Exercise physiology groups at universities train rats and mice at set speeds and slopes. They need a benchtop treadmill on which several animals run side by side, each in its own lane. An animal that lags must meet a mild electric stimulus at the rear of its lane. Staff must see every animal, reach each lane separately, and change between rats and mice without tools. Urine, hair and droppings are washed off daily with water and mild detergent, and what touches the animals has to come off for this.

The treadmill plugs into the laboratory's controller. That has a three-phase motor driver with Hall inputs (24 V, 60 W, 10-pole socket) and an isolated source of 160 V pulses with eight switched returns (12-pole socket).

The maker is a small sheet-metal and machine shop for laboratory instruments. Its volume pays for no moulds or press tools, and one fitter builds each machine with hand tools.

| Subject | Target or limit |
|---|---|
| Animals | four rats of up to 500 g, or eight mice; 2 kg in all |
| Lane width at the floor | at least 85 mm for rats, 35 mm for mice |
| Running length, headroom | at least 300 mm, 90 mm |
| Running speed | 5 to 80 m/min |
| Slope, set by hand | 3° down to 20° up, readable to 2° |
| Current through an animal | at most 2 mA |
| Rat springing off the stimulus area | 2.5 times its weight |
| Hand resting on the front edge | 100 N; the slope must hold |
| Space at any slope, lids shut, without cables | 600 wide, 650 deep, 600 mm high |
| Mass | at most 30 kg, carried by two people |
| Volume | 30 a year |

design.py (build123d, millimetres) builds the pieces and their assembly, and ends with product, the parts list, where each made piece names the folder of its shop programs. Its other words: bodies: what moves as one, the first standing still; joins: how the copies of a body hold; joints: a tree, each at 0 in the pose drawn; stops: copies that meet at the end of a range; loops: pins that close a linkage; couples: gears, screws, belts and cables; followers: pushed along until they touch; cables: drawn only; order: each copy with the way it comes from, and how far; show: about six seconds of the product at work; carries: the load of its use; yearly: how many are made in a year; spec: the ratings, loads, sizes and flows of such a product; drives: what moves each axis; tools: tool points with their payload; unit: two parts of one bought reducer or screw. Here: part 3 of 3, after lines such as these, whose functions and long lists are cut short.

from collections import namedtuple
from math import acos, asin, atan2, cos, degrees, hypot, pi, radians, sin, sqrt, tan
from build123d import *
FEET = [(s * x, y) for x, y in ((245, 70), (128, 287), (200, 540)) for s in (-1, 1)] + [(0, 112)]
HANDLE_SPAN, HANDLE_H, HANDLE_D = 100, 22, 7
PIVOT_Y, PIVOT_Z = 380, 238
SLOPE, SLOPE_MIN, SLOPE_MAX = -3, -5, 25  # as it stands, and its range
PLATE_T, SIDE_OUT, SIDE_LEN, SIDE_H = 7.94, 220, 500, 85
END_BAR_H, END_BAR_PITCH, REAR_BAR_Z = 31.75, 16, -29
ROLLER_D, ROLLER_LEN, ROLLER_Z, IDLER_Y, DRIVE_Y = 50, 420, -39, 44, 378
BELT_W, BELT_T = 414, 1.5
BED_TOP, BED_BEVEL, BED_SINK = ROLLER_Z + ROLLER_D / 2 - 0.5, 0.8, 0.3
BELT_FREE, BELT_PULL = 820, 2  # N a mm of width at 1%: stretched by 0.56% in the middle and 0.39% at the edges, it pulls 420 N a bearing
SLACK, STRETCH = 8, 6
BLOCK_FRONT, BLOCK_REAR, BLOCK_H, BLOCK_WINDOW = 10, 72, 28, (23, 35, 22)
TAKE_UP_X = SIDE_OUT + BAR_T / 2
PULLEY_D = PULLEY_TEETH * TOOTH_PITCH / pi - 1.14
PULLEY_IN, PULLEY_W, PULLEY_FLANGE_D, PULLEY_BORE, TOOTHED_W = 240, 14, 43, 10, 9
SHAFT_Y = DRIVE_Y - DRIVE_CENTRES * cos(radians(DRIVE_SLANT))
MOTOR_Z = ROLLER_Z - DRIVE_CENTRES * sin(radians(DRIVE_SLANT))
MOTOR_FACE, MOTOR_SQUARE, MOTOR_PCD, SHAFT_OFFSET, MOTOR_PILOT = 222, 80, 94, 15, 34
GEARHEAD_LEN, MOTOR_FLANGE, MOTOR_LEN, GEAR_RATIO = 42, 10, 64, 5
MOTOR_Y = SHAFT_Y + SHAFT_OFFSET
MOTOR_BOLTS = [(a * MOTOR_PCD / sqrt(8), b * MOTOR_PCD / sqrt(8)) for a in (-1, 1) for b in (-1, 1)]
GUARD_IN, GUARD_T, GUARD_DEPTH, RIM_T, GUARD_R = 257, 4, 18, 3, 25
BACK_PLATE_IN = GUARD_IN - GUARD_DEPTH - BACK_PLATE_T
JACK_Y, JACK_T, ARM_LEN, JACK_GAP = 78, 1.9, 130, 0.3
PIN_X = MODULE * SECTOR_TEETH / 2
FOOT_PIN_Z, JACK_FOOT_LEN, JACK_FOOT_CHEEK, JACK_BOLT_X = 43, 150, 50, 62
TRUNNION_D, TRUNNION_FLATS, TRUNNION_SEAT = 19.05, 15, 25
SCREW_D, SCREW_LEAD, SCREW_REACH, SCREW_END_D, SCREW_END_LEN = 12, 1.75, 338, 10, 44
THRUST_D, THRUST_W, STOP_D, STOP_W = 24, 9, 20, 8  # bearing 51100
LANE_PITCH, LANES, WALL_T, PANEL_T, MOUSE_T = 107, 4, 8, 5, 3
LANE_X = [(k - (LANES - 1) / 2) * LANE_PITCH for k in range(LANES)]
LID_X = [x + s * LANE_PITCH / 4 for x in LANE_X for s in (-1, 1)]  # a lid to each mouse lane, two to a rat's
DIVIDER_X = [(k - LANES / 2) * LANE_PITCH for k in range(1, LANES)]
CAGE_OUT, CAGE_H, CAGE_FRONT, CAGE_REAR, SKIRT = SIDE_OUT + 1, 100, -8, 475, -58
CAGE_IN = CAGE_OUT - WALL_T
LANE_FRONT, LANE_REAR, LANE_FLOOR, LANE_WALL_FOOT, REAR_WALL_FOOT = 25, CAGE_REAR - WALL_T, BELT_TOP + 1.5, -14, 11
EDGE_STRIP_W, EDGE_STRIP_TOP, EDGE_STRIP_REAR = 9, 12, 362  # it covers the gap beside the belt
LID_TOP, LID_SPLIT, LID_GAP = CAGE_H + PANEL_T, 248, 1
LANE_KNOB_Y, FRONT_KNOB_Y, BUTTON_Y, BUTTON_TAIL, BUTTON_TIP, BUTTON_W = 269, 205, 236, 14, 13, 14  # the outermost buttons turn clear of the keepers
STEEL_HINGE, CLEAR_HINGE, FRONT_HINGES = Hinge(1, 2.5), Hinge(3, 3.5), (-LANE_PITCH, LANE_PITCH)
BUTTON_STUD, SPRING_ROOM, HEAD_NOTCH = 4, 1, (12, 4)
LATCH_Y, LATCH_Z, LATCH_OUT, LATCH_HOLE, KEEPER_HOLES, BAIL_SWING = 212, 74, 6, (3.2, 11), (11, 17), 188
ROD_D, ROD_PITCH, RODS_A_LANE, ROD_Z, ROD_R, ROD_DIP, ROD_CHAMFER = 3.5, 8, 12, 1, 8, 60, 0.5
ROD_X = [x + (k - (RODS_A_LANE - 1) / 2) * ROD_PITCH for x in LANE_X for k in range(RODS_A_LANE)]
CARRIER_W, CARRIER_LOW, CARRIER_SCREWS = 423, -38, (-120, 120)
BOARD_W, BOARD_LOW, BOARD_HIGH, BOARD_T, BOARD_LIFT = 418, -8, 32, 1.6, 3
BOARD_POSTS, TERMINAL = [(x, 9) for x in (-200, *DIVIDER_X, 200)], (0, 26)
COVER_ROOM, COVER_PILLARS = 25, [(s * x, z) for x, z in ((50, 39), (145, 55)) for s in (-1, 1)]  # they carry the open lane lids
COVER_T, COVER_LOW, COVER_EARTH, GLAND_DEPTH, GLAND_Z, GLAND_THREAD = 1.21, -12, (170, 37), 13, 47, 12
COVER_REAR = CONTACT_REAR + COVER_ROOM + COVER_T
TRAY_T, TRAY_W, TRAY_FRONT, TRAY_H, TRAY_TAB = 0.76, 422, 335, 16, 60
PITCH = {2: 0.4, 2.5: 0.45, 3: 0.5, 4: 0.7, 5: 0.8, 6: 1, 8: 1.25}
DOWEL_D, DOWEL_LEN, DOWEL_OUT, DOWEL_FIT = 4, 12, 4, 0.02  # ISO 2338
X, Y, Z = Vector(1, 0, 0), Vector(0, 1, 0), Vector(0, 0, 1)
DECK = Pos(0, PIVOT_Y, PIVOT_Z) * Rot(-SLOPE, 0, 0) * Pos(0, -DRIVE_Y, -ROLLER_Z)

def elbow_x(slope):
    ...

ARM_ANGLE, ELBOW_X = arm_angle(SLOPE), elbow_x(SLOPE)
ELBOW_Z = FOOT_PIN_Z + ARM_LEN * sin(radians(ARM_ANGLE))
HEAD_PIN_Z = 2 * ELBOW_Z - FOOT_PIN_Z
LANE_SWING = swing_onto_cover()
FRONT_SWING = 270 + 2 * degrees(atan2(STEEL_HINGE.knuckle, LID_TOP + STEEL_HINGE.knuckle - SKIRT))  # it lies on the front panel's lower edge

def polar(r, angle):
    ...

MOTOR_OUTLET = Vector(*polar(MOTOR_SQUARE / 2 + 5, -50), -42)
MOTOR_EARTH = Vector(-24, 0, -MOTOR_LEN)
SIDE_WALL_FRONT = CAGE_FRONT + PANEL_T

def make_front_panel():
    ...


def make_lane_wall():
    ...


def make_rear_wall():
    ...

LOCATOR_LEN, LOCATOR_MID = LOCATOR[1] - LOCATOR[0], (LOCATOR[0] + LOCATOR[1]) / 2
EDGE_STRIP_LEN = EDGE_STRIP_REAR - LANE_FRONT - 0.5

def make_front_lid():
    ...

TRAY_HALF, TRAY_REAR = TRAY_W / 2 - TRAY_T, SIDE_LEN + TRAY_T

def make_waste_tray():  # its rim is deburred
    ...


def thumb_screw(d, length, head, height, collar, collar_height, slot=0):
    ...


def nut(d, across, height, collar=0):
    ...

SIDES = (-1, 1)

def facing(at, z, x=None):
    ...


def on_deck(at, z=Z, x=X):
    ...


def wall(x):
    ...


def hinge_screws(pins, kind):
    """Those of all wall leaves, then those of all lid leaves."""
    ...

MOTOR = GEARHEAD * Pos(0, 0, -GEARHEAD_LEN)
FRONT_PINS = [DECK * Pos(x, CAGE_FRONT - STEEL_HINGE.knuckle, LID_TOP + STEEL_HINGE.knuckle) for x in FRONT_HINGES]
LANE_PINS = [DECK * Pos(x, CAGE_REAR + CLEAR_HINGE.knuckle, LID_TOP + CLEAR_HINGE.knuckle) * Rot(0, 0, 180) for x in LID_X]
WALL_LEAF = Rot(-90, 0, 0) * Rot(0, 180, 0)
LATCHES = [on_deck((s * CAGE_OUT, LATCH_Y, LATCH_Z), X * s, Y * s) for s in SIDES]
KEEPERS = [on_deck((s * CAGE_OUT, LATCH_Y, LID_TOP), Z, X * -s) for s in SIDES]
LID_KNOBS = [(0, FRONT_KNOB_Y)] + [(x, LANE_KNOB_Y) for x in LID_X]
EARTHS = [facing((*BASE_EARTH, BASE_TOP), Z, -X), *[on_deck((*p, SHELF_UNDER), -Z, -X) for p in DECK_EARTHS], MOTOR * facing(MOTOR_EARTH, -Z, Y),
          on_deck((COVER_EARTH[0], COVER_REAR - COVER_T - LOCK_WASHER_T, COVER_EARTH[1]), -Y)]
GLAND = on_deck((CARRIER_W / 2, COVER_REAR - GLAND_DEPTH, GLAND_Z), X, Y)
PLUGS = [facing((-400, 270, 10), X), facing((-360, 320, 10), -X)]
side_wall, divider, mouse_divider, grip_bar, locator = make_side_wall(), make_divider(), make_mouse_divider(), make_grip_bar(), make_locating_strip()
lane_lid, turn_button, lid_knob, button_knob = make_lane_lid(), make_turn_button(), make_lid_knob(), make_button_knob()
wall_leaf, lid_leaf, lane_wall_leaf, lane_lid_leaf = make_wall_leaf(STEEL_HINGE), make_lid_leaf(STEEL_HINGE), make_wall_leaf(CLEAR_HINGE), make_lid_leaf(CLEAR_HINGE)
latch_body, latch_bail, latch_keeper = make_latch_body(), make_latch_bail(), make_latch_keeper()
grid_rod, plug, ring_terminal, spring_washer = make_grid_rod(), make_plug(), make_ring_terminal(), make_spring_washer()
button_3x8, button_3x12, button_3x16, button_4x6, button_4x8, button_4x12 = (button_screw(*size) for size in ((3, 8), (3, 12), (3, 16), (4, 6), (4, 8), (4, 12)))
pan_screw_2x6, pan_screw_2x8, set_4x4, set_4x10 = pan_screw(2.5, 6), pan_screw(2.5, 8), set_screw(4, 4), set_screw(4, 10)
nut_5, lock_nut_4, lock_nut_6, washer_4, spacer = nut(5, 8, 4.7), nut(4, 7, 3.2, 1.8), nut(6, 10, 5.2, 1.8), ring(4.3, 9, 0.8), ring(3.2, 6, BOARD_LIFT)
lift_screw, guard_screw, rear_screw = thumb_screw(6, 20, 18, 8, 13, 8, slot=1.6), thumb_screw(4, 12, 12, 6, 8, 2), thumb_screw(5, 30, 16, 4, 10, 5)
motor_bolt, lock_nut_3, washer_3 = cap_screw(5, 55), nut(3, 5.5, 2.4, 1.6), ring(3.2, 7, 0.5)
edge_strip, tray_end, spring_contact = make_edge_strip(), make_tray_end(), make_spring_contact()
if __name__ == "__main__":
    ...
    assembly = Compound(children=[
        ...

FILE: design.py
        GLAND * facing(Z * -COVER_T, -Z, X) * nut(GLAND_THREAD, 15, 3),  # Gland nut-1
        *[on_deck((x, SIDE_LEN, REAR_BAR_Z), Y) * rear_screw for x in CARRIER_SCREWS],  # Grid screw
        on_deck((0, 0, -SIDE_H)) * make_waste_tray(),  # Waste tray-1
        *[wall(x) * Pos(0, -SIDE_H) * tray_end for x in (-TRAY_W / 2, TRAY_HALF)],  # Tray end
        on_deck((0, TRAY_REAR, REAR_BAR_Z), Y) * thumb_screw(5, 12, 16, 4, 10, 5),  # Tray screw-1

        *[wall(x) * side_wall for x in (-CAGE_OUT, CAGE_IN)],  # Side wall
        on_deck((0, SIDE_WALL_FRONT, 0), -Y) * make_front_panel(),  # Front panel-1
        on_deck((0, LANE_FRONT - WALL_T, 0), Y, -X) * make_lane_wall(),  # Lane wall-1
        on_deck((0, CAGE_REAR, 0), -Y) * make_rear_wall(),  # Rear wall-1
        *[wall(x - PANEL_T / 2) * divider for x in DIVIDER_X],  # Divider
        *[wall(x - MOUSE_T / 2) * mouse_divider for x in LANE_X],  # Mouse divider
        *[wall(x) * grip_bar for x in (-CAGE_OUT - WALL_T, CAGE_OUT)],  # Grip bar
        *[on_deck((s * CAGE_OUT, LOCATOR_MID, 0), X * s, Y * s) * locator for s in SIDES],  # Locating strip
        *[on_deck((s * CAGE_IN, EDGE_STRIP_REAR - EDGE_STRIP_LEN / 2, 0), Z, Y * s) * edge_strip for s in SIDES],  # Edge strip
        on_deck((0, 0, CAGE_H)) * make_front_lid(),  # Front lid-1
        *[on_deck((x, 0, CAGE_H)) * lane_lid for x in LID_X],  # Lane lid
        *[place * WALL_LEAF * wall_leaf for place in FRONT_PINS],  # Wall leaf
        *[place * lid_leaf for place in FRONT_PINS],  # Lid leaf
        *[place * pan_screw_2x6 for place in hinge_screws(FRONT_PINS, STEEL_HINGE)],  # Hinge screw
        *[place * WALL_LEAF * lane_wall_leaf for place in LANE_PINS],  # Lane wall leaf
        *[place * lane_lid_leaf for place in LANE_PINS],  # Lane lid leaf
        *[place * pan_screw_2x8 for place in hinge_screws(LANE_PINS, CLEAR_HINGE)],  # Lane hinge screw
        *[on_deck((*p, LID_TOP)) * lid_knob for p in LID_KNOBS],  # Lid knob
        *[on_deck((*p, CAGE_H), -Z) * washer_4 for p in LID_KNOBS],  # Knob washer
        *[on_deck((*p, CAGE_H - 0.8), -Z) * button_4x12 for p in LID_KNOBS],  # Knob screw
        *[on_deck((x, BUTTON_Y, LID_TOP)) * turn_button for x in LID_X],  # Turn button
        *[on_deck((x, BUTTON_Y, CAGE_H), -Z) * washer_3 for x in LID_X],  # Pivot washer
        *[on_deck((x, BUTTON_Y, CAGE_H - 0.5), -Z) * button_3x16 for x in LID_X],  # Button pivot
        *[on_deck((x, BUTTON_Y, LID_TOP + PANEL_T)) * spring_washer for x in LID_X],  # Spring washer
        *[on_deck((x, BUTTON_Y, LID_TOP + PANEL_T + SPRING_ROOM)) * lock_nut_3 for x in LID_X],  # Button nut
        *[on_deck((x, BUTTON_Y - BUTTON_TAIL, LID_TOP + PANEL_T)) * button_knob for x in LID_X],  # Button knob
        *[place * latch_body for place in LATCHES],  # Latch body
        *[place * Pos(0, 0, LATCH_OUT) * latch_bail for place in LATCHES],  # Latch bail
        *[place * Pos(s * LATCH_HOLE[0], LATCH_HOLE[1], 1) * pan_screw_2x6 for place in LATCHES for s in SIDES],  # Latch screw
        *[place * latch_keeper for place in KEEPERS],  # Latch keeper
        *[place * Pos(x, 0, 1) * pan_screw_2x6 for place in KEEPERS for x in KEEPER_HOLES],  # Keeper screw
    ])


def world(*point):
    """A place on the deck, as the product stands."""
    return list((DECK * Pos(*point)).position)


def way(direction):
    return list((DECK * Pos(direction)).position - DECK.position)


def each(name, *numbers):
    """Copies of a piece: 1 to n, or from one number to another."""
    return [f"{name}-{k}" for k in range(numbers[0] if len(numbers) > 1 else 1, numbers[-1] + 1)]


def made(name, material, finish, **more):
    return {name: {"folder": name.lower().replace(" ", "_").replace("-", "_"), "material": material, "finish": finish, **more}}


def bought(names, what, finish="stainless steel", **more):
    return {name: {"bought": what, "finish": finish, **more} for name in names.split(", ")}


def thread(male, d, start, end, pitch=None):
    return {"male": male, "d": d, "pitch": pitch or PITCH[d], "from": list(start), "to": list(end)}


def male(d, length):
    return thread(True, d, (0, 0, 0), (0, 0, -length))


def put(copies, direction, travel=40):
    return {"put": [copies] if isinstance(copies, str) else copies, "from": list(direction), "travel": travel}


def hinge(name, on, at, axis, **more):
    return {"name": name, "type": "hinge", "on": on, "moves": name, "at": list(at), "axis": list(axis), **more}


def jack_point(x, z):
    return [x, JACK_Y, z]


def barrel(terminal):
    """Where the lead leaves a ring terminal."""
    return list((terminal * Pos(16, 0, 2)).position)


def jack_turns(slope):
    """Degrees of the knob from the pose as drawn to that slope."""
    return 2 * (ELBOW_X - elbow_x(slope)) / SCREW_LEAD * 360


ALUMINIUM, SHEET_ALUMINIUM, STEEL, STAINLESS, ACETAL = "aluminium 6061-T6", "aluminium 5052-H32", "steel DC01", "stainless steel 303", "acetal (POM)"
JACK_STEEL = "structural steel S355"
BRUSHLESS, GEARBOX = "brushless motor 24 V 60 W 3000 rpm with Hall sensors, 80 mm frame", "parallel-shaft gearbox 5:1, 80 mm frame"
BACK, RISE = Vector(way(Y)), Vector(way(Z))
ALL_LANES = range(1, len(LID_X) + 1)

PIECES = {}
for name in ("Base plate", "Upright", "Pointer", "Near side plate", "Far side plate", "Bed bar", "Front bar", "Rear bar", "Motor shelf", "Tray rail", "Slope scale",
             "Roller tube", "Idler plug", "Bearing housing", "Take-up block"):
    PIECES |= made(name, ALUMINIUM, "aluminium")
for name in ("Lift bar", "Drive journal", "Tail journal", "Idler axle", "Foot pin", "Head pin", "Thrust trunnion", "Jack fork", "Knob shaft"):
    PIECES |= made(name, STAINLESS, "stainless steel")
for name in ("Jack foot", "Jack head", "Lower arm", "Upper arm"):
    PIECES |= made(name, JACK_STEEL, "zinc steel")
for name in ("Guard back", "Guard face", "Guard rim", "Side wall", "Front panel", "Lane wall", "Rear wall", "Divider", "Mouse divider", "Grip bar", "Locating strip",
             "Edge strip", "Front lid", "Lane lid", "Turn button"):
    PIECES |= made(name, "acrylic", "clear")
for name in ("Waste tray", "Tray end", "Grid rod", "Jack hook"):
    PIECES |= made(name, "stainless steel 304", "stainless steel")
PIECES |= {
    **made("Slider bed", ALUMINIUM, "dark grey paint"), **made("Nameplate", SHEET_ALUMINIUM, "black paint"), **made("Grid cover", SHEET_ALUMINIUM, "aluminium"),
    **made("Pivot bush", ACETAL, "white plastic"), **made("Jack pad", ACETAL, "white plastic"), **made("Grid carrier", ACETAL, "grey plastic"),
    **made("Motor bracket", STEEL, "black paint"), **made("Contact plate", ACETAL, "grey plastic"),
    **made("Nut trunnion", "phosphor bronze", "bronze", threads=[thread(False, SCREW_D, X * -TRUNNION_FLATS / 2, X * TRUNNION_FLATS / 2, SCREW_LEAD)]),
    **made("Bus board", "FR4", "green plastic"),
    **bought("Motor", BRUSHLESS, "black paint", material="steel", grams=850,
             threads=[thread(False, 5, (*p, 0), (*p, -MOTOR_FLANGE)) for p in MOTOR_BOLTS] + [thread(False, 4, MOTOR_EARTH, MOTOR_EARTH + Z * 8)]),
    **bought("Motor rotor", BRUSHLESS, "steel", material="steel", grams=250),
    **bought("Gearhead", GEARBOX, "black paint", material="aluminium", grams=600),
    **bought("Gearhead shaft", GEARBOX, "steel", material="steel", grams=80), **bought("Gearhead pinion", GEARBOX, "steel", material="steel", grams=2),
    **bought("Pulley", "toothed pulley HTD 5M, 24 teeth, bore 10 with keyway", "aluminium", material="aluminium", grams=40,
             threads=[thread(False, 4, (0, PULLEY_BORE / 2, PULLEY_W / 2), (0, PULLEY_D / 2 - 2, PULLEY_W / 2))]),
    **bought("Toothed belt", "toothed belt HTD 460-5M-9", "black rubber", material="rubber", grams=16),
    **bought("Running belt", f"endless conveyor belt {BELT_FREE} x {BELT_W} x {BELT_T}, polyurethane on one ply of fabric, {BELT_PULL} N/mm at 1%", "black rubber",
             material="rubber", grams=600),
    **bought("Key", "parallel key DIN 6885 A 3x3x12", "steel", material="steel", grams=1),
    **bought("Inner ring, Outer ring", "BEARING 6001"),
    **bought("Thrust bearing seat, Thrust bearing race", "thrust ball bearing 51100", "steel", material="steel", grams=10),
    **bought("Jack screw", "threaded spindle M12, rolled, its end turned and cross-drilled to order", "zinc steel", material="steel", grams=280,
             threads=[thread(True, SCREW_D, (0, 0, TRUNNION_FLATS / 2 + 0.2), (0, 0, SCREW_REACH), SCREW_LEAD)]),
    **bought("Stop collar", "threaded set collar M12, 20 x 8", "zinc steel", material="steel", grams=12,
             threads=[thread(False, SCREW_D, (0, 0, 0), (0, 0, STOP_W), SCREW_LEAD), thread(False, 4, (SCREW_D / 2, 0, STOP_W / 2), (STOP_D / 2, 0, STOP_W / 2))]),
    **bought("Star knob", "star knob 56, polished aluminium, bore 10", "chrome", material="aluminium", grams=75),
    **bought("Foot", "rubber foot 22 x 10 with steel washer", "black rubber", material="rubber", grams=4),
    **bought("Handle", "pull handle, 100 centres, M4", "chrome", material="brass", grams=42,
             threads=[thread(False, 4, (0, s * HANDLE_SPAN / 2, 0), (0, s * HANDLE_SPAN / 2, 10)) for s in SIDES]),
    **bought("Wall leaf, Lid leaf", "butt hinge 44 x 35", material="stainless steel", grams=9),
    **bought("Lane wall leaf, Lane lid leaf", "clear plastic hinge 44 x 37", "clear", material="PC", grams=3),
    **bought("Latch body", "draw latch 60 mm", material="stainless steel", grams=12), **bought("Latch bail", "draw latch 60 mm", material="stainless steel", grams=3),
    **bought("Latch keeper", "keeper of a draw latch", material="stainless steel", grams=3),
    **bought("Lid knob", "knob 16 mm with M4 bush", "black plastic", material="bakelite", grams=3, threads=[thread(False, 4, (0, 0, 0), (0, 0, 9))]),
    **bought("Button knob", "knob 8 mm with M2 stud", "black plastic", material="bakelite", grams=0.6, threads=[male(2, BUTTON_STUD)]),
    **bought("Lift bar screw", "knurled thumb screw M6x20 with slot", "chrome", material="stainless steel", grams=28, threads=[male(6, 20)]),
    **bought("Take-up screw", "socket head cap screw M6x45, threaded to the head", material="stainless steel", grams=12, threads=[male(6, 45)]),
    **bought("Spring washer", "curved spring washer 3.2 x 7 x 0.25, free 1.25 high, 30 N at 1", material="stainless spring steel 301", flexible=True),
    **bought("Guard screw", "thumb screw M4x12 with white head", "white plastic", material="steel", grams=3, threads=[male(4, 12)]),
    **bought("Grid screw", "knurled thumb screw M5x30", material="stainless steel", grams=13, threads=[male(5, 30)]),
    **bought("Tray screw", "knurled thumb screw M5x12", material="stainless steel", grams=11, threads=[male(5, 12)]),
    **{name: {"bought": f"hexagon pillar M4 x {length}, male and female", "finish": "chrome", "material": "brass",
              "threads": [male(4, 7), thread(False, 4, (0, 0, length), (0, 0, length - 10))]}
       for name, length in (("Back pillar", BACK_PLATE_IN - SIDE_OUT), ("Guard pillar", GUARD_DEPTH), ("Cover pillar", COVER_ROOM))},
    **bought("Spring contact", "spring-loaded contact pin, gold plated, 2 x 12 free, 0.6 N at 11, 1 A", "brass", material="brass", grams=0.2),
    **bought("Grid insert", "INSERT M5x10", "brass"), **bought("Upright dowel, Bar dowel, Grid dowel", "ISO2338 4x12"), **bought("Swing stop", "ISO2338 6x20"),
    **bought("Circlip", "retaining ring DIN 471 19 x 1.2", material="stainless spring steel 301", flexible=True),
    **bought("Trunnion ring", "retaining ring DIN 471 35 x 1.5", material="stainless spring steel 301", flexible=True),
    **bought("Trunnion washer", "acetal thrust washer 35 x 45 x 1", "white plastic", material=ACETAL),
    **bought("Earth washer", "serrated lock washer DIN 6798 A 4.3", material="stainless steel"),
    **bought("Board spacer", "nylon spacer 3.2 x 6 x 3", "white plastic", material="PA6", grams=0.1),
    **bought("Earth terminal", "crimp ring terminal M4", "tin", material="copper", grams=1),
    **bought("Motor plug", "circular plug, 10 poles, keyed, 7 A", "chrome", material="zinc", grams=35),
    **bought("Grid plug", "circular plug, 12 poles, keyed, 250 V", "chrome", material="zinc", grams=35),
    **bought("Gland", "GLAND M12", "black plastic"),

    **bought("Gland nut", "lock nut M12 x 1.5 for cable glands", "chrome", material="brass", threads=[thread(False, GLAND_THREAD, (0, 0, 0), (0, 0, 3), 1.5)]),
    **bought("Bracket screw, Cage stop", "ISO4762 M4x10"), **bought("Bed bar screw, Block screw, Contact plate screw", "ISO4762 M4x20"), **bought("Jack bolt", "ISO4762 M5x12"),
    **bought("Upright screw", "ISO4762 M5x16"), **bought("Motor bolt", "ISO4762 M5x55"), **bought("Fork bolt", "ISO4762 M6x25"),
    **bought("Bed screw", "ISO10642 M3x10"), **bought("Housing screw", "ISO10642 M4x10"), **bought("Pointer screw", "ISO10642 M3x12"),
    **bought("Board screw", "ISO7380 M3x12"), **bought("Earth stud, Hook screw", "ISO7380 M4x10"),
    **bought("Shelf screw", "ISO10642 M4x16"), **bought("End bar screw, Pad screw", "ISO10642 M4x20"),
    **bought("Scale screw", "ISO7380 M3x8"), **bought("Earth screw", "ISO7380 M4x6"), **bought("Foot screw, Cover screw", "ISO7380 M4x8"),
    **bought("Handle screw, Rail screw, Knob screw", "ISO7380 M4x12"), **bought("Button pivot", "ISO7380 M3x16"),
    **bought("Hinge screw, Latch screw, Keeper screw", "ISO7045 M2.5x6"), **bought("Lane hinge screw", "ISO7045 M2.5x8"),
    **bought("Collar screw", "ISO4026 M4x4"), **bought("Pulley screw", "ISO4026 M4x10"),
    **bought("Fork pin", "slotted spring pin 4 x 22", material="stainless steel"), **bought("Knob pin", "slotted spring pin 4 x 20", material="stainless steel"),
    **bought("Jack nut", "ISO4032 M5"), **bought("Button nut", "ISO10511 M3"), **bought("Pad nut, Earth nut", "ISO10511 M4"), **bought("Take-up nut, Fork nut", "ISO7040 M6"),
    **bought("Pivot washer", "ISO7089 M3"), **bought("Bracket washer, Knob washer", "ISO7089 M4"), **bought("Pin clip", "DIN6799 6", flexible=True),
}

# The cage, its mouse dividers, the grid and the tray come off for cleaning, and the motor's bracket slides in its slots
# to tension the toothed belt; here they all count as part of the deck
BODIES = {
    "base": ["Base plate-1"],
    "near lower arm": ["Lower arm-1"], "far lower arm": ["Lower arm-2"], "near upper arm": ["Upper arm-1"], "far upper arm": ["Upper arm-2"],
    "jack head": ["Jack head-1", "Jack pad-1", *each("Pad screw", 2), *each("Pad nut", 2), *each("Head pin", 2), *each("Pin clip", 3, 4),
                  "Jack hook-1", *each("Hook screw", 2)],
    "jack nut": ["Nut trunnion-1", *each("Circlip", 3, 4)], "jack thrust": ["Thrust trunnion-1", *each("Circlip", 2), "Thrust bearing seat-1"],
    "jack screw": ["Jack screw-1", "Thrust bearing race-1", *each("Stop collar", 2), *each("Collar screw", 2), "Jack fork-1", "Fork pin-1", "Fork bolt-1", "Fork nut-1",
                   "Knob shaft-1", "Star knob-1", "Knob pin-1"],
    "deck": ["Near side plate-1", "Far side plate-1", *each("Bed bar", 2), *each("Bed bar screw", 8), "Slider bed-1", *each("Bed screw", 8), "Front bar-1", "Rear bar-1",
             *each("End bar screw", 8), "Lift bar-1", *each("Lift bar screw", 2), "Motor shelf-1", *each("Shelf screw", 6), *each("Tray rail", 2), *each("Rail screw", 4),
             "Nameplate-1", "Slope scale-1", *each("Scale screw", 2), *each("Bearing housing", 2), *each("Housing screw", 6), *each("Outer ring", 2),
             *each("Trunnion washer", 2), *each("Trunnion ring", 2),
             *each("Take-up block", 2), *each("Block screw", 8), "Running belt-1", *each("Cage stop", 2), *each("Bar dowel", 8), "Swing stop-1",
             *each("Earth terminal", 2, 5), *each("Earth screw", 2, 4), "Earth stud-1", "Earth washer-1", "Earth nut-1",
             "Motor bracket-1", *each("Bracket washer", 4), *each("Bracket screw", 4), "Gearhead-1", "Motor-1", *each("Motor bolt", 4), "Toothed belt-1",
             *each("Back pillar", 2), "Guard back-1", *each("Guard pillar", 2), "Guard face-1", "Guard rim-1", *each("Guard screw", 2),
             "Grid carrier-1", *each("Grid rod", len(ROD_X)), *each("Grid insert", 2), "Contact plate-1", *each("Grid dowel", 2), *each("Contact plate screw", 2),
             *each("Spring contact", len(ROD_X)), *each("Board spacer", 5), "Bus board-1", *each("Board screw", 5), *each("Tray end", 2), *each("Edge strip", 2),
             *each("Cover pillar", 4), "Grid cover-1", *each("Cover screw", 4), "Gland-1", "Gland nut-1", *each("Grid screw", 2), "Waste tray-1", "Tray screw-1",
             *each("Side wall", 2), "Front panel-1", "Lane wall-1", "Rear wall-1", *each("Divider", 3), *each("Mouse divider", LANES), *each("Grip bar", 2),
             *each("Locating strip", 2), *each("Wall leaf", 2), *each("Lane wall leaf", len(LID_X)), *each("Hinge screw", 4), *each("Lane hinge screw", 16),
             *each("Latch body", 2), *each("Latch screw", 4)],
    "motor rotor": ["Motor rotor-1", "Gearhead pinion-1"],
    "belt drive": ["Gearhead shaft-1", "Pulley-1", "Key-1", "Pulley screw-1"],
    "drive roller": ["Roller tube-1", "Drive journal-1", "Tail journal-1", *each("Inner ring", 2), "Pulley-2", "Key-2", "Pulley screw-2"],
    "take-up": ["Idler axle-1", *each("Inner ring", 3, 4)],
    "idler roller": ["Roller tube-2", *each("Idler plug", 2), *each("Outer ring", 3, 4)],
    "near take-up screw": ["Take-up screw-1", "Take-up nut-1"], "far take-up screw": ["Take-up screw-2", "Take-up nut-2"],
    "front lid": ["Front lid-1", *each("Lid leaf", 2), *each("Hinge screw", 5, 8), "Lid knob-1", "Knob washer-1", "Knob screw-1", *each("Latch keeper", 2), *each("Keeper screw", 4),
                  *each("Pivot washer", len(LID_X)), *each("Button pivot", len(LID_X)), *each("Spring washer", len(LID_X)), *each("Button nut", len(LID_X))],
    **{f"lane lid {k}": [f"Lane lid-{k}", f"Lane lid leaf-{k}", *each("Lane hinge screw", 2 * k + 15, 2 * k + 16),
                         f"Lid knob-{k + 1}", f"Knob washer-{k + 1}", f"Knob screw-{k + 1}"] for k in ALL_LANES},
    **{f"button {k}": [f"Turn button-{k}", f"Button knob-{k}"] for k in ALL_LANES},
    **{f"latch {k}": [f"Latch bail-{k}"] for k in (1, 2)},
}

# Laser-cut acrylic is annealed, then bonded with a polymerising cement that fills the grooves' play; set screws and the
# motor's screws go in with thread locker
JOINS = [
    *[[f"Pivot bush-{k}", f"Upright-{k}", "press"] for k in (1, 2)],
    ["Drive journal-1", "Roller tube-1", "press"], ["Tail journal-1", "Roller tube-1", "press"],
    *[[f"Idler plug-{k}", "Roller tube-2", "press"] for k in (1, 2)],
    *[[f"Outer ring-{k}", seat, "press"] for k, seat in enumerate(each("Idler plug", 2), 3)],
    *[[f"Inner ring-{k}", seat, "press"] for k, seat in enumerate(("Drive journal-1", "Tail journal-1"), 1)],
    ["Gearhead pinion-1", "Motor rotor-1", "press"],  # the pinion is cut on the motor's shaft
    ["Fork pin-1", "Jack fork-1", "press"], ["Knob pin-1", "Knob shaft-1", "press"],
    *[[clip, pin, "snap"] for clip, pin in zip(each("Pin clip", 4), each("Foot pin", 2) + each("Head pin", 2))],
    *[[clip, trunnion, "snap"] for clip, trunnion in zip(each("Circlip", 4), ["Thrust trunnion-1"] * 2 + ["Nut trunnion-1"] * 2)],
    *[[f"Trunnion ring-{k}", f"Bearing housing-{k}", "snap"] for k in (1, 2)],
    *[[pin, bar, "press"] for pin, bar in zip(each("Bar dowel", 8), [*each("Bed bar", 2), "Front bar-1", "Rear bar-1"] * 2)],
    *[[pin, f"Upright-{1 + k // 2}", "press"] for k, pin in enumerate(each("Upright dowel", 4))], ["Swing stop-1", "Far side plate-1", "press"],
    *[[end, "Waste tray-1", "weld"] for end in each("Tray end", 2)],  # TIG, all along floor and walls, so that the tray holds liquid
    ["Nameplate-1", "Near side plate-1", "glue"], ["Guard rim-1", "Guard face-1", "glue"],
    *[[piece, f"Side wall-{k}", "glue"] for k in (1, 2) for piece in ("Front panel-1", "Lane wall-1", "Rear wall-1", f"Grip bar-{k}", f"Locating strip-{k}", f"Edge strip-{k}")],
    *[[divider, end, "glue"] for divider in each("Divider", 3) for end in ("Lane wall-1", "Rear wall-1")],
    *[[divider, end, "rests"] for divider in each("Mouse divider", LANES) for end in ("Lane wall-1", "Rear wall-1")],
    ["Side wall-1", "Near side plate-1", "rests"], ["Side wall-2", "Far side plate-1", "rests"],
    # each rod is gripped by its straight run and pressed in until its tail meets the anvil, flush with the carrier's rear face
    *[[piece, "Grid carrier-1", "press"] for piece in each("Grid rod", len(ROD_X)) + each("Grid insert", 2)],
    *[[pin, "Contact plate-1", "press"] for pin in each("Grid dowel", 2)],
    *[[contact, "Bus board-1", "solder"] for contact in each("Spring contact", len(ROD_X))],
]

JOINTS = [
    hinge("deck", "base", (0, PIVOT_Y, PIVOT_Z), -X, range=[SLOPE_MIN - SLOPE, SLOPE_MAX - SLOPE]),
    hinge("far lower arm", "base", jack_point(PIN_X, FOOT_PIN_Z), -Y),
    hinge("near lower arm", "base", jack_point(-PIN_X, FOOT_PIN_Z), -Y),
    hinge("far upper arm", "far lower arm", jack_point(ELBOW_X, ELBOW_Z), Y),
    hinge("jack head", "far upper arm", jack_point(PIN_X, HEAD_PIN_Z), Y),
    hinge("near upper arm", "jack head", jack_point(-PIN_X, HEAD_PIN_Z), Y),
    hinge("jack nut", "far lower arm", jack_point(ELBOW_X, ELBOW_Z), Y),
    {"name": "jack screw", "type": "screw", "on": "jack nut", "moves": "jack screw", "at": jack_point(ELBOW_X, ELBOW_Z), "axis": list(X), "pitch": SCREW_LEAD,
     "range": [jack_turns(SLOPE_MIN), jack_turns(SLOPE_MAX)]},
    hinge("jack thrust", "near lower arm", jack_point(-ELBOW_X, ELBOW_Z), Y),
    hinge("belt drive", "deck", world(-PULLEY_IN, SHAFT_Y, MOTOR_Z), -X),
    hinge("motor rotor", "deck", world(-MOTOR_FACE + GEARHEAD_LEN, MOTOR_Y, MOTOR_Z), -X),
    hinge("drive roller", "deck", world(0, DRIVE_Y, ROLLER_Z), -X),
    {"name": "take-up", "type": "slide", "on": "deck", "moves": "take-up", "at": world(0, IDLER_Y, ROLLER_Z), "axis": list(-BACK), "range": [-SLACK, STRETCH]},
    hinge("idler roller", "take-up", world(0, IDLER_Y, ROLLER_Z), -X),
    *[hinge(f"{side} take-up screw", "deck", world(s * TAKE_UP_X, BLOCK_FRONT, ROLLER_Z), BACK, range=[k / PITCH[6] * 360 for k in (-SLACK, STRETCH)])
      for side, s in zip(("near", "far"), SIDES)],
    hinge("front lid", "deck", FRONT_PINS[0].position, X, range=[0, FRONT_SWING], after={"latch 1": 60, "latch 2": 60}, holds_by="hand"),
    *[hinge(f"lane lid {k}", "deck", LANE_PINS[k - 1].position, -X, range=[0, LANE_SWING], after={f"button {k}": 90}, holds_by="hand") for k in ALL_LANES],
    *[hinge(f"button {k}", "front lid", world(x, BUTTON_Y, LID_TOP), RISE, holds_by=[f"Spring washer-{k}", f"Turn button-{k}"]) for k, x in zip(ALL_LANES, LID_X)],
    *[hinge(f"latch {k}", "deck", world(s * (CAGE_OUT + LATCH_OUT), LATCH_Y, LATCH_Z), BACK * s, range=[0, BAIL_SWING], holds_by="hand") for k, s in zip((1, 2), SIDES)],
]

ROLLER_GROUPS = [
    {"group": "drive roller", "steps": [put("Roller tube-1", Z), put("Drive journal-1", -X), put("Tail journal-1", X),
                                        *[put([f"Outer ring-{k}", f"Inner ring-{k}"], X * s, 60) for k, s in zip((1, 2), SIDES)]]},
    *[{"group": f"plug {k}", "steps": [put(f"Idler plug-{k}", Z), put([f"Outer ring-{k + 2}", f"Inner ring-{k + 2}"], X * s)]} for k, s in zip((1, 2), SIDES)],
    {"group": "idler", "steps": [put("Roller tube-2", Z), put("@plug 1", -X), put("Idler axle-1", X, 480), put("@plug 2", X, 60)]},
    {"group": "gearmotor", "steps": [put("Motor bracket-1", Z), put(["Gearhead-1", "Gearhead shaft-1", "Gearhead pinion-1"], X, 60),
                                     put(["Motor-1", "Motor rotor-1"], X, 60), put(each("Motor bolt", 4), -X, 70)]},
]

FRAME_GROUPS = [
    *[{"group": f"bar {k}", "steps": [put(bar, Z), put(f"Bar dowel-{k}", -X), put(f"Bar dowel-{k + 4}", X)]}
      for k, bar in enumerate([*each("Bed bar", 2), "Front bar-1", "Rear bar-1"], 1)],
    {"group": "far plate", "steps": [put("Far side plate-1", Z), put("Swing stop-1", X)]},
    {"group": "upright 1", "steps": [put("Upright-1", Z), put("Pivot bush-1", X), put(each("Upright dowel", 2), -Z), put("Pointer-1", X), put(each("Pointer screw", 2), -X)]},
    {"group": "upright 2", "steps": [put("Upright-2", Z), put("Pivot bush-2", -X), put(each("Upright dowel", 3, 4), -Z)]},
]

DECK_STEPS = [
    put("Near side plate-1", Z), *[put(f"@bar {k}", X) for k in range(1, 5)], put(each("Bed bar screw", 4), -X), put(each("End bar screw", 4), -X),
    put("Slider bed-1", RISE), put(each("Bed screw", 8), RISE),
    put("Bearing housing-1", -X), put(each("Housing screw", 3), -X), put("@drive roller", X, 480), put("@idler", X, 480), put("Running belt-1", X, 480),
    put("@far plate", X), put(each("Bed bar screw", 5, 8), X), put(each("End bar screw", 5, 8), X), put("Bearing housing-2", X), put(each("Housing screw", 4, 6), X),
    put("Take-up block-1", -X), put(each("Block screw", 4), -X), put("Take-up block-2", X), put(each("Block screw", 5, 8), X),
    put("Take-up nut-1", -X), put("Take-up nut-2", X), put(each("Take-up screw", 2), -BACK, 60),
    put("Lift bar-1", -RISE), put("Lift bar screw-1", -X), put("Lift bar screw-2", X),
    put("Motor shelf-1", -RISE), put(each("Shelf screw", 6), -RISE), put(each("Tray rail", 2), -RISE), put(each("Rail screw", 4), -RISE),
    put("@gearmotor", -RISE), put(each("Bracket washer", 4), -RISE, 100), put(each("Bracket screw", 4), -RISE, 100),
    put(each("Earth terminal", 2, 3), -RISE), put(each("Earth screw", 2, 3), -RISE), put("Earth terminal-4", X), put("Earth screw-4", X),
    put(each("Cage stop", 2), RISE), put("Nameplate-1", -X), put("Slope scale-1", -X), put(each("Scale screw", 2), -X),
    *[put(piece, X * s) for k, s in zip((1, 2), SIDES) for piece in (f"@upright {k}", f"Trunnion washer-{k}", f"Trunnion ring-{k}")],
]

JACK_GROUPS = [
    {"group": "head", "steps": [put("Jack head-1", Z), put("Jack pad-1", Z), put(each("Pad screw", 2), Z), put(each("Pad nut", 2), -Z)]},
    {"group": "knob", "steps": [put("Knob shaft-1", Z), put("Star knob-1", -X), put("Knob pin-1", Z)]},
]

JACK_STEPS = [
    put("Jack foot-1", Z), put(each("Jack bolt", 2), Z), put(each("Jack nut", 2), -Z), put("Lower arm-1", -X + Z * 0.2), put("Lower arm-2", X + Z * 0.2),
    put(each("Foot pin", 2), -Y, 60), put(each("Pin clip", 2), Z, 15),
    put("Upper arm-1", Z), put("Thrust trunnion-1", -Y, 60), put("Upper arm-2", X + Z * 0.2),
    put("@head", Z), put(each("Head pin", 2), -Y, 60), put(each("Pin clip", 3, 4), Z, 15),
    put("Nut trunnion-1", -Y, 60), put(["Circlip-1", "Circlip-3"], -Y, 15), put(["Circlip-2", "Circlip-4"], Y, 15),
    # the first stop collar is held by hand while the screw is turned through it
    put("Stop collar-1", -Y), put("Jack screw-1", X, 400), put("Collar screw-1", Z, 15), put("Stop collar-2", X, 80), put("Collar screw-2", Z, 15),
    put(["Thrust bearing seat-1", "Thrust bearing race-1"], -X), put("Jack fork-1", -X), put("Fork pin-1", Z), put("@knob", -X), put("Fork bolt-1", -Y), put("Fork nut-1", Y),
]

UPPER_GROUPS = [
    {"group": "guard", "steps": [put("Guard face-1", Z), put("Guard rim-1", X)]},
    {"group": "cover", "steps": [put("Grid cover-1", Z), put("Gland-1", X), put("Gland nut-1", -X, 12),
                                 put("Earth stud-1", BACK), put("Earth washer-1", -BACK), put("Earth terminal-5", -BACK), put("Earth nut-1", -BACK)]},
    {"group": "board", "steps": [put("Bus board-1", Z), put(each("Spring contact", len(ROD_X)), -BACK)]},
    {"group": "contacts", "steps": [put("Contact plate-1", Z), put(each("Grid dowel", 2), -BACK), put(each("Board spacer", 5), BACK), put("@board", BACK),
                                    put(each("Board screw", 5), BACK), put(each("Cover pillar", 4), BACK), put("@cover", BACK), put(each("Cover screw", 4), BACK)]},
    {"group": "grid", "steps": [put("Grid carrier-1", Z), put(each("Grid insert", 2), BACK), put(each("Grid rod", len(ROD_X)), -BACK)]},
    {"group": "tray", "steps": [put("Waste tray-1", Z), put("Tray end-1", -X), put("Tray end-2", X)]},
    *[{"group": f"button {k}", "steps": [put(f"Turn button-{k}", Z), put(f"Button knob-{k}", RISE)]} for k in ALL_LANES],
    {"group": "front lid", "steps": [put("Front lid-1", Z), put("Knob washer-1", -RISE), put("Knob screw-1", -RISE), put("Lid knob-1", RISE),
                                     put(each("Latch keeper", 2), RISE), put(each("Keeper screw", 4), RISE),
                                     put(each("Pivot washer", len(LID_X)), -RISE), put(each("Button pivot", len(LID_X)), -RISE), *[put(f"@button {k}", RISE) for k in ALL_LANES],
                                     put(each("Spring washer", len(LID_X)), RISE), put(each("Button nut", len(LID_X)), RISE)]},
    *[{"group": f"lane lid {k}", "steps": [put(f"Lane lid-{k}", Z), put(f"Knob washer-{k + 1}", -RISE), put(f"Knob screw-{k + 1}", -RISE), put(f"Lid knob-{k + 1}", RISE)]}
      for k in ALL_LANES],
    {"group": "cage", "steps": [
        put("Lane wall-1", Z), put(each("Divider", 3), BACK), put("Rear wall-1", BACK), put("Side wall-1", -X), put("Side wall-2", X), put("Front panel-1", -BACK),
        put(["Grip bar-1", "Locating strip-1"], -X), put(["Grip bar-2", "Locating strip-2"], X), put(each("Edge strip", 2), -RISE),
        put(each("Mouse divider", LANES), RISE, 120),
        *[put(f"@lane lid {k}", RISE) for k in ALL_LANES], put("@front lid", RISE),
        *[put([f"Wall leaf-{k}", f"Lid leaf-{k}"], RISE - BACK) for k in (1, 2)], *[put([f"Lane wall leaf-{k}", f"Lane lid leaf-{k}"], RISE + BACK) for k in ALL_LANES],
        put(each("Hinge screw", 4), -BACK), put(each("Lane hinge screw", 16), BACK), put(each("Hinge screw", 5, 8) + each("Lane hinge screw", 17, 32), RISE),
        *[step for k, s in zip((1, 2), SIDES) for step in (put([f"Latch body-{k}", f"Latch bail-{k}"], X * s + RISE * 0.5), put(each("Latch screw", 2 * k - 1, 2 * k), X * s))]]},
]

ORDER = [
    put("Base plate-1", Z), put(each("Foot", len(FEET)), -Z), put(each("Foot screw", len(FEET)), -Z), put(each("Handle", 4), Z), put(each("Handle screw", 8), -Z),
    put("Earth terminal-1", Z), put("Earth screw-1", Z), *JACK_GROUPS, *JACK_STEPS,
    *ROLLER_GROUPS, *FRAME_GROUPS, {"group": "deck", "steps": DECK_STEPS},
    # the deck is lowered with both uprights kept on its trunnions by the rings, and stands on their dowels and on the jack while the screws go in
    put("@deck", Z, 250), put(each("Upright screw", 6), -Z),
    {"put": ["Jack hook-1"], "path": [[0, -25, 0], [0, 0, -35], [0, -80, 0]]}, put(each("Hook screw", 2), -Y, 15),
    put(each("Back pillar", 2), -X), put("Guard back-1", -X), put(each("Guard pillar", 2), -X),
    put(each("Key", 2), BACK, 10), put(each("Pulley", 2), -X), put(each("Pulley screw", 2), -RISE, 20),
    {"put": ["Toothed belt-1"], "in_place": "wound"},  # it is endless: slipped over the flanges with the bracket slid back in its slots
    *UPPER_GROUPS, put("@guard", -X), put(each("Guard screw", 2), -X),
    put("@contacts", RISE, 60), put(each("Contact plate screw", 2), BACK),
    {"put": ["@grid"], "path": [list(BACK * -(DOWEL_OUT + 2)), list(RISE * 120)]}, put(each("Grid screw", 2), BACK),
    put("@tray", BACK, 180), put("Tray screw-1", BACK), put("@cage", RISE, 80),
    put(["Motor plug-1", "Grid plug-1"], Z),
]

# Electrics. The controller, a cabinet of its own with the mains inlet and its fuses, is left out; both cables end in keyed plugs for it.
#   24 V, 5 A peak, from its brushless driver: motor cable, three phases of 0.75 mm2 and earth, to the motor
#   5 V, 20 mA, from the same driver: five cores of the motor cable, to the Hall sensors, which give the speed
#   160 V pulses, 7 mA at most, from its isolated source: one core of the grid cable, to the bus board, where one 91k for each
#     rat lane limits it to 1.8 mA, wherever the animal stands
#   returns: eight cores of the grid cable, one for each mouse lane, to a switch and a current sensor each in the controller, which
#     counts a lane's shocks and cuts it alone; it closes the two of a rat lane together, and those of two mice in turn
#   earth: motor cable to the motor, and by leads on to the deck and the base; the grid cable's tenth core to the grid's cover,
#     on a bare spot, under a serrated washer
#   the controller's stop button cuts driver and grid; there is no brake and no fan
#   both cables lie loose on the bench, in loops that give what the slope takes: the motor's outlet moves 100, the gland 75
CABLES = [
    {"d": 7, "finish": "black rubber", "through": [
        ["deck", list((MOTOR * Pos(MOTOR_OUTLET)).position), way(Vector(0, *polar(-1, 50)))], ["deck", [-170, 212, 80], [-1, 0, -0.15]],
        ["base", [-247, 254, 42], [-0.7, 1, -0.6]], ["base", [-305, 345, 12], [-0.8, 1, -0.1]], ["base", [-400, 410, 4], list(-X)],
        ["base", [-490, 340, 4], list(-Y)], ["base", list(PLUGS[0].position), list(X)]]},
    {"d": 5.5, "finish": "black rubber", "through": [
        ["deck", world(TERMINAL[0], COVER_REAR - GLAND_DEPTH, BOARD_HIGH - 2), list(RISE)], ["deck", world(TERMINAL[0] + 18, COVER_REAR - GLAND_DEPTH, GLAND_Z), list(X)],
        ["deck", list((GLAND * Pos(0, 0, -10)).position), list(X)], ["deck", list((GLAND * Pos(0, 0, 26)).position), list(X)],
        ["base", [280, 530, 200], [0, 0.4, -1]], ["base", [190, 650, 3], [-1, 0.3, 0]],
        ["base", [-300, 660, 3], list(-X)], ["base", [-430, 540, 3], list(-Y)], ["base", [-320, 432, 3], [1, -0.4, 0]], ["base", [-273, 362, 3], list(-Y)],
        ["base", [-320, 317, 3], list(-X)], ["base", list(PLUGS[1].position), list(-X)]]},
    {"d": 2.5, "finish": "green plastic", "through": [
        ["base", barrel(EARTHS[0]), list(-X)], ["base", [90, 425, 45], [-1, -0.6, 1]], ["base", [75, 370, 115], [0.3, -1, 1]], ["deck", barrel(EARTHS[1]), list(X)]]},
    {"d": 2.5, "finish": "green plastic", "through": [["deck", barrel(EARTHS[3]), list(RISE)], ["deck", barrel(EARTHS[2]), list(X)]]},
    {"d": 1.5, "finish": "green plastic", "through": [["deck", barrel(EARTHS[4]), list(X)], ["deck", list((GLAND * Pos(0, 0, -10)).position), list(X)]]},
]

product = {
    "name": "Rodent treadmill",
    "yearly": 30,
    "pieces": PIECES,
    "bodies": BODIES,
    "joins": JOINS,
    "joints": JOINTS,
    "stops": [
        {"joint": "jack screw", "at": jack_turns(SLOPE_MAX), "between": ["Nut trunnion-1", "Stop collar-1"]},
        {"joint": "jack screw", "at": jack_turns(SLOPE_MIN), "between": ["Nut trunnion-1", "Stop collar-2"]},
        *[{"joint": "take-up", "at": end, "between": ["Idler axle-1", "Near side plate-1"]} for end in (-SLACK, STRETCH)],
        {"joint": "front lid", "at": 0, "between": ["Front lid-1", "Side wall-1"]}, {"joint": "front lid", "at": FRONT_SWING, "between": ["Front lid-1", "Front panel-1"]},
        *[{"joint": f"lane lid {k}", "at": 0, "between": [f"Lane lid-{k}", "Rear wall-1"]} for k in ALL_LANES],
        *[{"joint": f"lane lid {k}", "at": LANE_SWING, "between": [f"Lane lid-{k}", "Grid cover-1"]} for k in ALL_LANES],
        *[{"joint": f"latch {k}", "at": 0, "between": [f"Latch bail-{k}", f"Latch keeper-{k}"]} for k in (1, 2)],
        *[{"joint": f"latch {k}", "at": BAIL_SWING, "between": [f"Latch bail-{k}", f"Side wall-{k}"]} for k in (1, 2)],
    ],
    "loops": [
        *[{"between": ["jack screw", "jack thrust"], "at": jack_point(-ELBOW_X + s * TRUNNION_FLATS / 2, ELBOW_Z), "axis": list(X)} for s in SIDES],
        {"between": ["near upper arm", "jack thrust"], "at": jack_point(-ELBOW_X, ELBOW_Z), "axis": list(Y)},
    ],
    "couples": [
        {"follows": "near lower arm", "drive": "far lower arm", "ratio": -1, "between": ["Lower arm-1", "Lower arm-2"]},
        {"follows": "near upper arm", "drive": "jack head", "ratio": 1, "between": ["Upper arm-1", "Upper arm-2"]},
        {"follows": "motor rotor", "drive": "belt drive", "ratio": GEAR_RATIO, "between": ["Gearhead pinion-1", "Gearhead shaft-1"], "unit": True},
        {"follows": "drive roller", "drive": "belt drive", "between": ["Pulley-2", "Pulley-1"], "belt": "Toothed belt-1"},
        {"follows": "idler roller", "drive": "drive roller", "between": ["Roller tube-2", "Roller tube-1"], "belt": "Running belt-1"},
        {"follows": "take-up", "drive": "near take-up screw", "ratio": PITCH[6] / 360, "between": ["Idler axle-1", "Take-up screw-1"]},
        {"follows": "far take-up screw", "drive": "take-up", "ratio": 360 / PITCH[6], "between": ["Take-up screw-2", "Idler axle-1"]},
    ],
    "followers": [{"joint": "deck", "between": ["Lift bar-1", "Jack pad-1"], "toward": -1}],
    "drives": [{"joint": "belt drive", "by": ["Motor-1", "Motor rotor-1"], "rated": 0.85, "peak": 1.3, "speed": 3600, "brake": False}],
    "tools": [{"on": "Slider bed-1", "at": world(0, 200, BED_TOP + BELT_T), "payload_kg": 2}],
    "carries": [{"on": ["Slider bed-1"], "newtons": 20}],
    "cables": CABLES,
    "order": ORDER,
    "show": [
        {"move": {"button 1": 90}, "seconds": 0.4}, {"move": {"lane lid 1": 125}, "seconds": 0.7}, {"move": {"lane lid 1": 0}, "seconds": 0.7},
        {"move": {"button 1": 0}, "seconds": 0.4}, {"move": {"jack screw": jack_turns(20)}, "seconds": 2}, {"move": {"belt drive": 1440}, "seconds": 2.5, "steady": True},
    ],
    "spec": {"grams": 22000,
             "volts": 24, "watts": 60,
             "loads": [{"joint": "belt drive", "newton_metres": 0.75},
                       # a rat of 500 g springs off two rods with 2.5 times its weight
                       {"on": "Grid rod-1", "newtons": 6.1, "way": list(-RISE), "at": world(ROD_X[0], DRIVE_Y, ROD_Z + ROD_D / 2)}]},
}
